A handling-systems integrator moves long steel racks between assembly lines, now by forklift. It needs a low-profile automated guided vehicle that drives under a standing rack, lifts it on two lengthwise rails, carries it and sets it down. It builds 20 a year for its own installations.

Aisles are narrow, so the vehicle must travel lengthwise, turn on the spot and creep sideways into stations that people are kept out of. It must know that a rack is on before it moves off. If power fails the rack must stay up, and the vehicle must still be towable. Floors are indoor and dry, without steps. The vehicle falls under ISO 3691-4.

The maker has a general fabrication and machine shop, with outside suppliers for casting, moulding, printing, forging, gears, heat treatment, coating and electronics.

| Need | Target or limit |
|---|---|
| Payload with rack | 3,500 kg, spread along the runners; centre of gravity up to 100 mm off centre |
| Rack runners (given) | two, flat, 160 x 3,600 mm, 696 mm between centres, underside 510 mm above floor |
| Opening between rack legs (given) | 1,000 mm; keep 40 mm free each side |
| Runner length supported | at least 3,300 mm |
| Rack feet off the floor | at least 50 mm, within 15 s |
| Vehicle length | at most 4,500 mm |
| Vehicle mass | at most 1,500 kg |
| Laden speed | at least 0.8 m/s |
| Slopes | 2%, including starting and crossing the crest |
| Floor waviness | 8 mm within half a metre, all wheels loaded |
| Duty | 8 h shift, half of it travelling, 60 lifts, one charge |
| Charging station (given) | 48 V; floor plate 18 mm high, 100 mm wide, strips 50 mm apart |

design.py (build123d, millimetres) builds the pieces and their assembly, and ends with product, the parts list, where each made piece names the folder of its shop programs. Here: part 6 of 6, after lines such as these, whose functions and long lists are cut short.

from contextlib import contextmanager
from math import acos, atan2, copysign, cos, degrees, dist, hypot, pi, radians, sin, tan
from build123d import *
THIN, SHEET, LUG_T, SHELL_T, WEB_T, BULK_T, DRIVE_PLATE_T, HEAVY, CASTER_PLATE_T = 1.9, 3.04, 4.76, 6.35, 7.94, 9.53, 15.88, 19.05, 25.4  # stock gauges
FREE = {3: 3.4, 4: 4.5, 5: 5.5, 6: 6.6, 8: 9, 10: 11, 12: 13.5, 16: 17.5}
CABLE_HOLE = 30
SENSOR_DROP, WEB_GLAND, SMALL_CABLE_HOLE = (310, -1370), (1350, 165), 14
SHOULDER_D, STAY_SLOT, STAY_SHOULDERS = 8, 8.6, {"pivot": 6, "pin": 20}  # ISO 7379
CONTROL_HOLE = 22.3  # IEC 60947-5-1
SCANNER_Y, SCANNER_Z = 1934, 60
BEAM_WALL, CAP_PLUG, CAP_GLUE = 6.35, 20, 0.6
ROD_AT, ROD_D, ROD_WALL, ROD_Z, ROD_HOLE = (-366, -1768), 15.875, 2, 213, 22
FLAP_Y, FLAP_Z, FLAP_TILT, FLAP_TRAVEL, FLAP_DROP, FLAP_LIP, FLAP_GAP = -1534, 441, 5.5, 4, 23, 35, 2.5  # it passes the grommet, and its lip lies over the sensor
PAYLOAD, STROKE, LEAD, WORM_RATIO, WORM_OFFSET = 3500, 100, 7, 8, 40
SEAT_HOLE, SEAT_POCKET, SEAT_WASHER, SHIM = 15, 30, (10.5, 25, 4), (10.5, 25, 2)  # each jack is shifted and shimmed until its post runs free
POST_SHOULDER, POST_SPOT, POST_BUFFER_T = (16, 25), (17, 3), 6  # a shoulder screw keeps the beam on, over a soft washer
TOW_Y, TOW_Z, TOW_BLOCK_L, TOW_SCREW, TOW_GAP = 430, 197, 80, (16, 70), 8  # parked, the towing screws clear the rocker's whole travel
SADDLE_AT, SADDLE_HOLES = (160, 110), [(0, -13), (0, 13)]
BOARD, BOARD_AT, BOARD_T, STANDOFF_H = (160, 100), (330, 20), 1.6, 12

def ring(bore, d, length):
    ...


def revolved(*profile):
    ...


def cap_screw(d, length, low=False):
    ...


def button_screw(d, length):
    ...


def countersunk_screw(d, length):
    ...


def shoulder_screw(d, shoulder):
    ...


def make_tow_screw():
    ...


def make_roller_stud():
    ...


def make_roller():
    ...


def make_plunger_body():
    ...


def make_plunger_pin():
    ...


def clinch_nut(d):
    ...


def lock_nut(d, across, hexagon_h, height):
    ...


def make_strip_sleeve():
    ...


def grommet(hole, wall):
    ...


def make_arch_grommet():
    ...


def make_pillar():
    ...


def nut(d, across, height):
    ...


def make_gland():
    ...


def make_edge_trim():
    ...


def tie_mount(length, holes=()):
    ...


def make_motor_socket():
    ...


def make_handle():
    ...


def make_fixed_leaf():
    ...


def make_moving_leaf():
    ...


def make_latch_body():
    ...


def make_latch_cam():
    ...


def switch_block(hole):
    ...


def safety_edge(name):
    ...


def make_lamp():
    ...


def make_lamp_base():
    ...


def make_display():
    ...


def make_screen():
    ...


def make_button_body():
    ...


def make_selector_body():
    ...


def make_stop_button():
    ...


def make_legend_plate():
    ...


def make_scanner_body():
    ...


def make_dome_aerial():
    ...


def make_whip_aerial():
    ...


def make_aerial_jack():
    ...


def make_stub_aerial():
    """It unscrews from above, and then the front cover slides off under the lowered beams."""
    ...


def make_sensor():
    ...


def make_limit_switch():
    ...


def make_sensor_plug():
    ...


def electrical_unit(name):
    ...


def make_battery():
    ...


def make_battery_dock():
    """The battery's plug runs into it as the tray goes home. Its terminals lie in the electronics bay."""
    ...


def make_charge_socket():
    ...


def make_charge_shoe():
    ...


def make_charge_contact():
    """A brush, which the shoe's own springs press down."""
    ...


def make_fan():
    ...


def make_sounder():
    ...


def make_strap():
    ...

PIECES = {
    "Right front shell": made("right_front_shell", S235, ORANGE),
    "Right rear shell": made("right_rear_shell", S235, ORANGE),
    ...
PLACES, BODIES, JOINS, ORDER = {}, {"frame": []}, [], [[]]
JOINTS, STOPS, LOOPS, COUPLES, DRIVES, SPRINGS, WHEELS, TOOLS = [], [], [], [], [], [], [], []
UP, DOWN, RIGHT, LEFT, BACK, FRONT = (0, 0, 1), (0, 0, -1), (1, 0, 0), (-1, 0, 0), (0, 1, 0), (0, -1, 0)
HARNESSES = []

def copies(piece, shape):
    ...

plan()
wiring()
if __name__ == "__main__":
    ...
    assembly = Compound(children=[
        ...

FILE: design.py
        *copies("Pivot washer", ring(FREE[6], 22, 2)),  # Pivot washer
        *copies("Pillar", make_pillar()),  # Pillar
        *copies("Standoff", ring(3, 4.2, STANDOFF_H)),  # Standoff
        *copies("Lock nut M8", lock_nut(8, 13, 6.8, 9.2)),  # Lock nut M8
        *copies("Lock nut M10", lock_nut(10, 16, 8.4, 11.4)),  # Lock nut M10
        *copies("Clinch nut M4", clinch_nut(4)),  # Clinch nut M4
        *copies("Clinch nut M6", clinch_nut(6)),  # Clinch nut M6
        *copies("Post washer", ring(16.5, 28, POST_BUFFER_T)),  # Post washer
        *copies("Tow screw", make_tow_screw()),  # Tow screw
        *copies("Tow nut", nut(TOW_SCREW[0], 24, 8)),  # Tow nut
        *copies("Seat washer", ring(*SEAT_WASHER)),  # Seat washer
        *copies("Seat shim", ring(*SHIM)),  # Seat shim
        *copies("Low screw M10x30", cap_screw(10, 30, low=True)),  # Low screw M10x30
        *copies("Low screw M10x80", cap_screw(10, 80, low=True)),  # Low screw M10x80
        *copies("Roller stud", make_roller_stud()),  # Roller stud
        *copies("Roller", make_roller()),  # Roller
        *copies("Plunger body", make_plunger_body()),  # Plunger body
        *copies("Plunger pin", make_plunger_pin()),  # Plunger pin
        *copies("Strip sleeve", make_strip_sleeve()),  # Strip sleeve
        *copies("Stay pivot", shoulder_screw(SHOULDER_D, STAY_SHOULDERS["pivot"])),  # Stay pivot
        *copies("Stay pin", shoulder_screw(SHOULDER_D, STAY_SHOULDERS["pin"])),  # Stay pin
        *copies("Thin nut", nut(12, 18, 6)),  # Thin nut
        *copies("Cable bush", ring(4.3, ROD_D - 2 * ROD_WALL, 12)),  # Cable bush
        *copies("Gland", make_gland()),  # Gland
        *copies("Beam grommet", grommet(SMALL_CABLE_HOLE, BEAM_WALL)),  # Beam grommet
        *copies("Bulkhead grommet", grommet(CABLE_HOLE, BULK_T)),  # Bulkhead grommet
        *copies("Arch grommet", make_arch_grommet()),  # Arch grommet
        *copies("Motor socket", make_motor_socket()),  # Motor socket
        *copies("Web grommet", grommet(CABLE_HOLE, WEB_T)),  # Web grommet
        *copies("Handle", make_handle()),  # Handle
        *copies("Fixed leaf", make_fixed_leaf()),  # Fixed leaf
        *copies("Moving leaf", make_moving_leaf()),  # Moving leaf
        *copies("Latch body", make_latch_body()),  # Latch body
        *copies("Latch cam", make_latch_cam()),  # Latch cam
        *copies("Hatch switch", switch_block(FREE[4])),  # Hatch switch
        *copies("Hatch magnet", switch_block(4)),  # Hatch magnet
        *copies("Front edge", safety_edge("Front")),  # Front edge
        *copies("Hatch edge", safety_edge("Hatch")),  # Hatch edge
        *copies("Rear edge", safety_edge("Rear")),  # Rear edge
        *copies("Left edge", safety_edge("Left")),  # Left edge
        *copies("Lamp", make_lamp()),  # Lamp
        *copies("Lamp base", make_lamp_base()),  # Lamp base
        *copies("Display", make_display()),  # Display
        *copies("Screen", make_screen()),  # Screen
        *copies("Button body", make_button_body()),  # Button body
        *copies("Selector body", make_selector_body()),  # Selector body
        *copies("Blue cap", revolved((0, 6), (24, 6), (24, 12), (28, 12), (28, 14, 1), (0, 14))),  # Blue cap
        *copies("Green lens", revolved((0, 6), (24, 6), (24, 12), (27, 12), (27, 13), (0, 13.5))),  # Green lens
        *copies("Black cap", revolved((0, 6), (24, 6), (24, 9), (0, 9))),  # Black cap
        *copies("Key barrel", revolved((0, 16), (15, 16), (15, 21, 1), (0, 21))),  # Key barrel
        *copies("Selector knob", revolved((0, 16), (15, 16), (15, 22, 1), (0, 22))),  # Selector knob
        *copies("Stop button", make_stop_button()),  # Stop button

        *copies("Stop collar", ring(CONTROL_HOLE, 60, 1)),  # Stop collar
        *copies("Legend plate", make_legend_plate()),  # Legend plate
        *copies("Ring nut", ring(22, 28, 7)),  # Ring nut
        *copies("Scanner body", make_scanner_body()),  # Scanner body
        *copies("Scanner window", revolved((0, SCANNER_Z + 16), (94, SCANNER_Z + 16), (78, SCANNER_Z + 52), (0, SCANNER_Z + 52))),  # Scanner window
        *copies("Scanner cap", revolved((0, SCANNER_Z), (96, SCANNER_Z, 2), (96, SCANNER_Z + 16), (0, SCANNER_Z + 16))),  # Scanner cap
        *copies("Dome aerial", make_dome_aerial()),  # Dome aerial
        *copies("Aerial jack", make_aerial_jack()),  # Aerial jack
        *copies("Stub aerial", make_stub_aerial()),  # Stub aerial
        *copies("Whip aerial", make_whip_aerial()),  # Whip aerial
        *copies("Sensor", make_sensor()),  # Sensor
        *copies("Load sensor", make_sensor()),  # Load sensor
        *copies("Limit switch", make_limit_switch()),  # Limit switch
        *copies("Sensor plug", make_sensor_plug()),  # Sensor plug
        *copies("Battery", make_battery()),  # Battery
        *copies("Battery dock", make_battery_dock()),  # Battery dock
        *copies("Fuse holder", electrical_unit("Fuse holder")),  # Fuse holder
        *copies("Contactor", electrical_unit("Contactor")),  # Contactor
        *copies("Converter", electrical_unit("Converter")),  # Converter
        *copies("Fuse block", electrical_unit("Fuse block")),  # Fuse block
        *copies("Servo drive", electrical_unit("Servo drive")),  # Servo drive
        *copies("Computer", electrical_unit("Computer")),  # Computer
        *copies("Safety controller", electrical_unit("Safety controller")),  # Safety controller
        *copies("Wireless client", electrical_unit("Wireless client")),  # Wireless client
        *copies("Charge socket", make_charge_socket()),  # Charge socket
        *copies("Charge shoe", make_charge_shoe()),  # Charge shoe
        *copies("Charge contact", make_charge_contact()),  # Charge contact
        *copies("Fan", make_fan()),  # Fan
        *copies("Sounder", make_sounder()),  # Sounder
        *copies("Strap", make_strap()),  # Strap
        *copies("Edge trim", make_edge_trim()),  # Edge trim
        *copies("Tie mount", tie_mount(20)),  # Tie mount
        *copies("Tie saddle", tie_mount(36, SADDLE_HOLES)),  # Tie saddle
        *copies("Button screw M3x8", button_screw(3, 8)),  # Button screw M3x8
        *copies("Button screw M4x6", button_screw(4, 6)),  # Button screw M4x6
        *copies("Button screw M4x8", button_screw(4, 8)),  # Button screw M4x8
        *copies("Button screw M4x10", button_screw(4, 10)),  # Button screw M4x10
        *copies("Button screw M4x12", button_screw(4, 12)),  # Button screw M4x12
        *copies("Button screw M4x16", button_screw(4, 16)),  # Button screw M4x16
        *copies("Button screw M5x8", button_screw(5, 8)),  # Button screw M5x8
        *copies("Button screw M5x10", button_screw(5, 10)),  # Button screw M5x10
        *copies("Button screw M6x10", button_screw(6, 10)),  # Button screw M6x10
        *copies("Button screw M6x12", button_screw(6, 12)),  # Button screw M6x12
        *copies("Button screw M6x16", button_screw(6, 16)),  # Button screw M6x16
        *copies("Button screw M6x25", button_screw(6, 25)),  # Button screw M6x25
        *copies("Button screw M8x16", button_screw(8, 16)),  # Button screw M8x16
        *copies("Button screw M8x20", button_screw(8, 20)),  # Button screw M8x20
        *copies("Button screw M8x25", button_screw(8, 25)),  # Button screw M8x25
        *copies("Button screw M8x40", button_screw(8, 40)),  # Button screw M8x40
        *copies("Button screw M10x35", button_screw(10, 35)),  # Button screw M10x35
        *copies("Cap screw M3x8", cap_screw(3, 8)),  # Cap screw M3x8
        *copies("Cap screw M4x8", cap_screw(4, 8)),  # Cap screw M4x8
        *copies("Cap screw M4x12", cap_screw(4, 12)),  # Cap screw M4x12
        *copies("Cap screw M4x20", cap_screw(4, 20)),  # Cap screw M4x20
        *copies("Cap screw M4x35", cap_screw(4, 35)),  # Cap screw M4x35
        *copies("Cap screw M5x10", cap_screw(5, 10)),  # Cap screw M5x10
        *copies("Cap screw M5x12", cap_screw(5, 12)),  # Cap screw M5x12
        *copies("Cap screw M5x25", cap_screw(5, 25)),  # Cap screw M5x25
        *copies("Cap screw M5x40", cap_screw(5, 40)),  # Cap screw M5x40
        *copies("Cap screw M5x50", cap_screw(5, 50)),  # Cap screw M5x50
        *copies("Cap screw M6x20", cap_screw(6, 20)),  # Cap screw M6x20
        *copies("Cap screw M6x35", cap_screw(6, 35)),  # Cap screw M6x35
        *copies("Cap screw M8x10", cap_screw(8, 10)),  # Cap screw M8x10
        *copies("Cap screw M8x16", cap_screw(8, 16)),  # Cap screw M8x16
        *copies("Cap screw M8x20", cap_screw(8, 20)),  # Cap screw M8x20
        *copies("Cap screw M8x25", cap_screw(8, 25)),  # Cap screw M8x25
        *copies("Cap screw M10x40", cap_screw(10, 40)),  # Cap screw M10x40
        *copies("Cap screw M10x50", cap_screw(10, 50)),  # Cap screw M10x50
        *copies("Cap screw M12x30", cap_screw(12, 30)),  # Cap screw M12x30
        *copies("Cap screw M12x90", cap_screw(12, 90)),  # Cap screw M12x90
        *copies("Countersunk screw M6x12", countersunk_screw(6, 12)),  # Countersunk screw M6x12
        *copies("Countersunk screw M6x16", countersunk_screw(6, 16)),  # Countersunk screw M6x16
        *copies("Countersunk screw M6x20", countersunk_screw(6, 20)),  # Countersunk screw M6x20
    ])
    product = {
        "name": "Low-profile underride AGV with lifting beams, 3.5 t",
        "yearly": 20,
        "pieces": PIECES,
        "bodies": BODIES,
        "joins": JOINS,
        "joints": JOINTS,
        "stops": STOPS,
        "loops": LOOPS,
        "couples": COUPLES,
        "springs": SPRINGS,
        "drives": DRIVES,
        "tools": TOOLS,
        "rolls": {"along": list(FRONT), "wheels": WHEELS},
        "harnesses": HARNESSES,
        "order": ORDER[0],
        "carries": [{"on": ["Right beam-1", "Left beam-1"], "newtons": round(PAYLOAD * 9.81)}],
        "show": [
            {"move": {"roll": 700}, "seconds": 1.2},
            {"move": {"right lift": STROKE, "right flap": FLAP_TRAVEL, "left flap": FLAP_TRAVEL}, "seconds": 1.4},
            {"move": {"roll": 0}, "seconds": 1.2},
            {"move": {"right lift": 0, "right flap": 0, "left flap": 0}, "seconds": 1.2},
            {"move": {"front steering": 90, "rear steering": 90}, "seconds": 1},
        ],
        "spec": {"grams": 1400000, "volts": 48},
    }
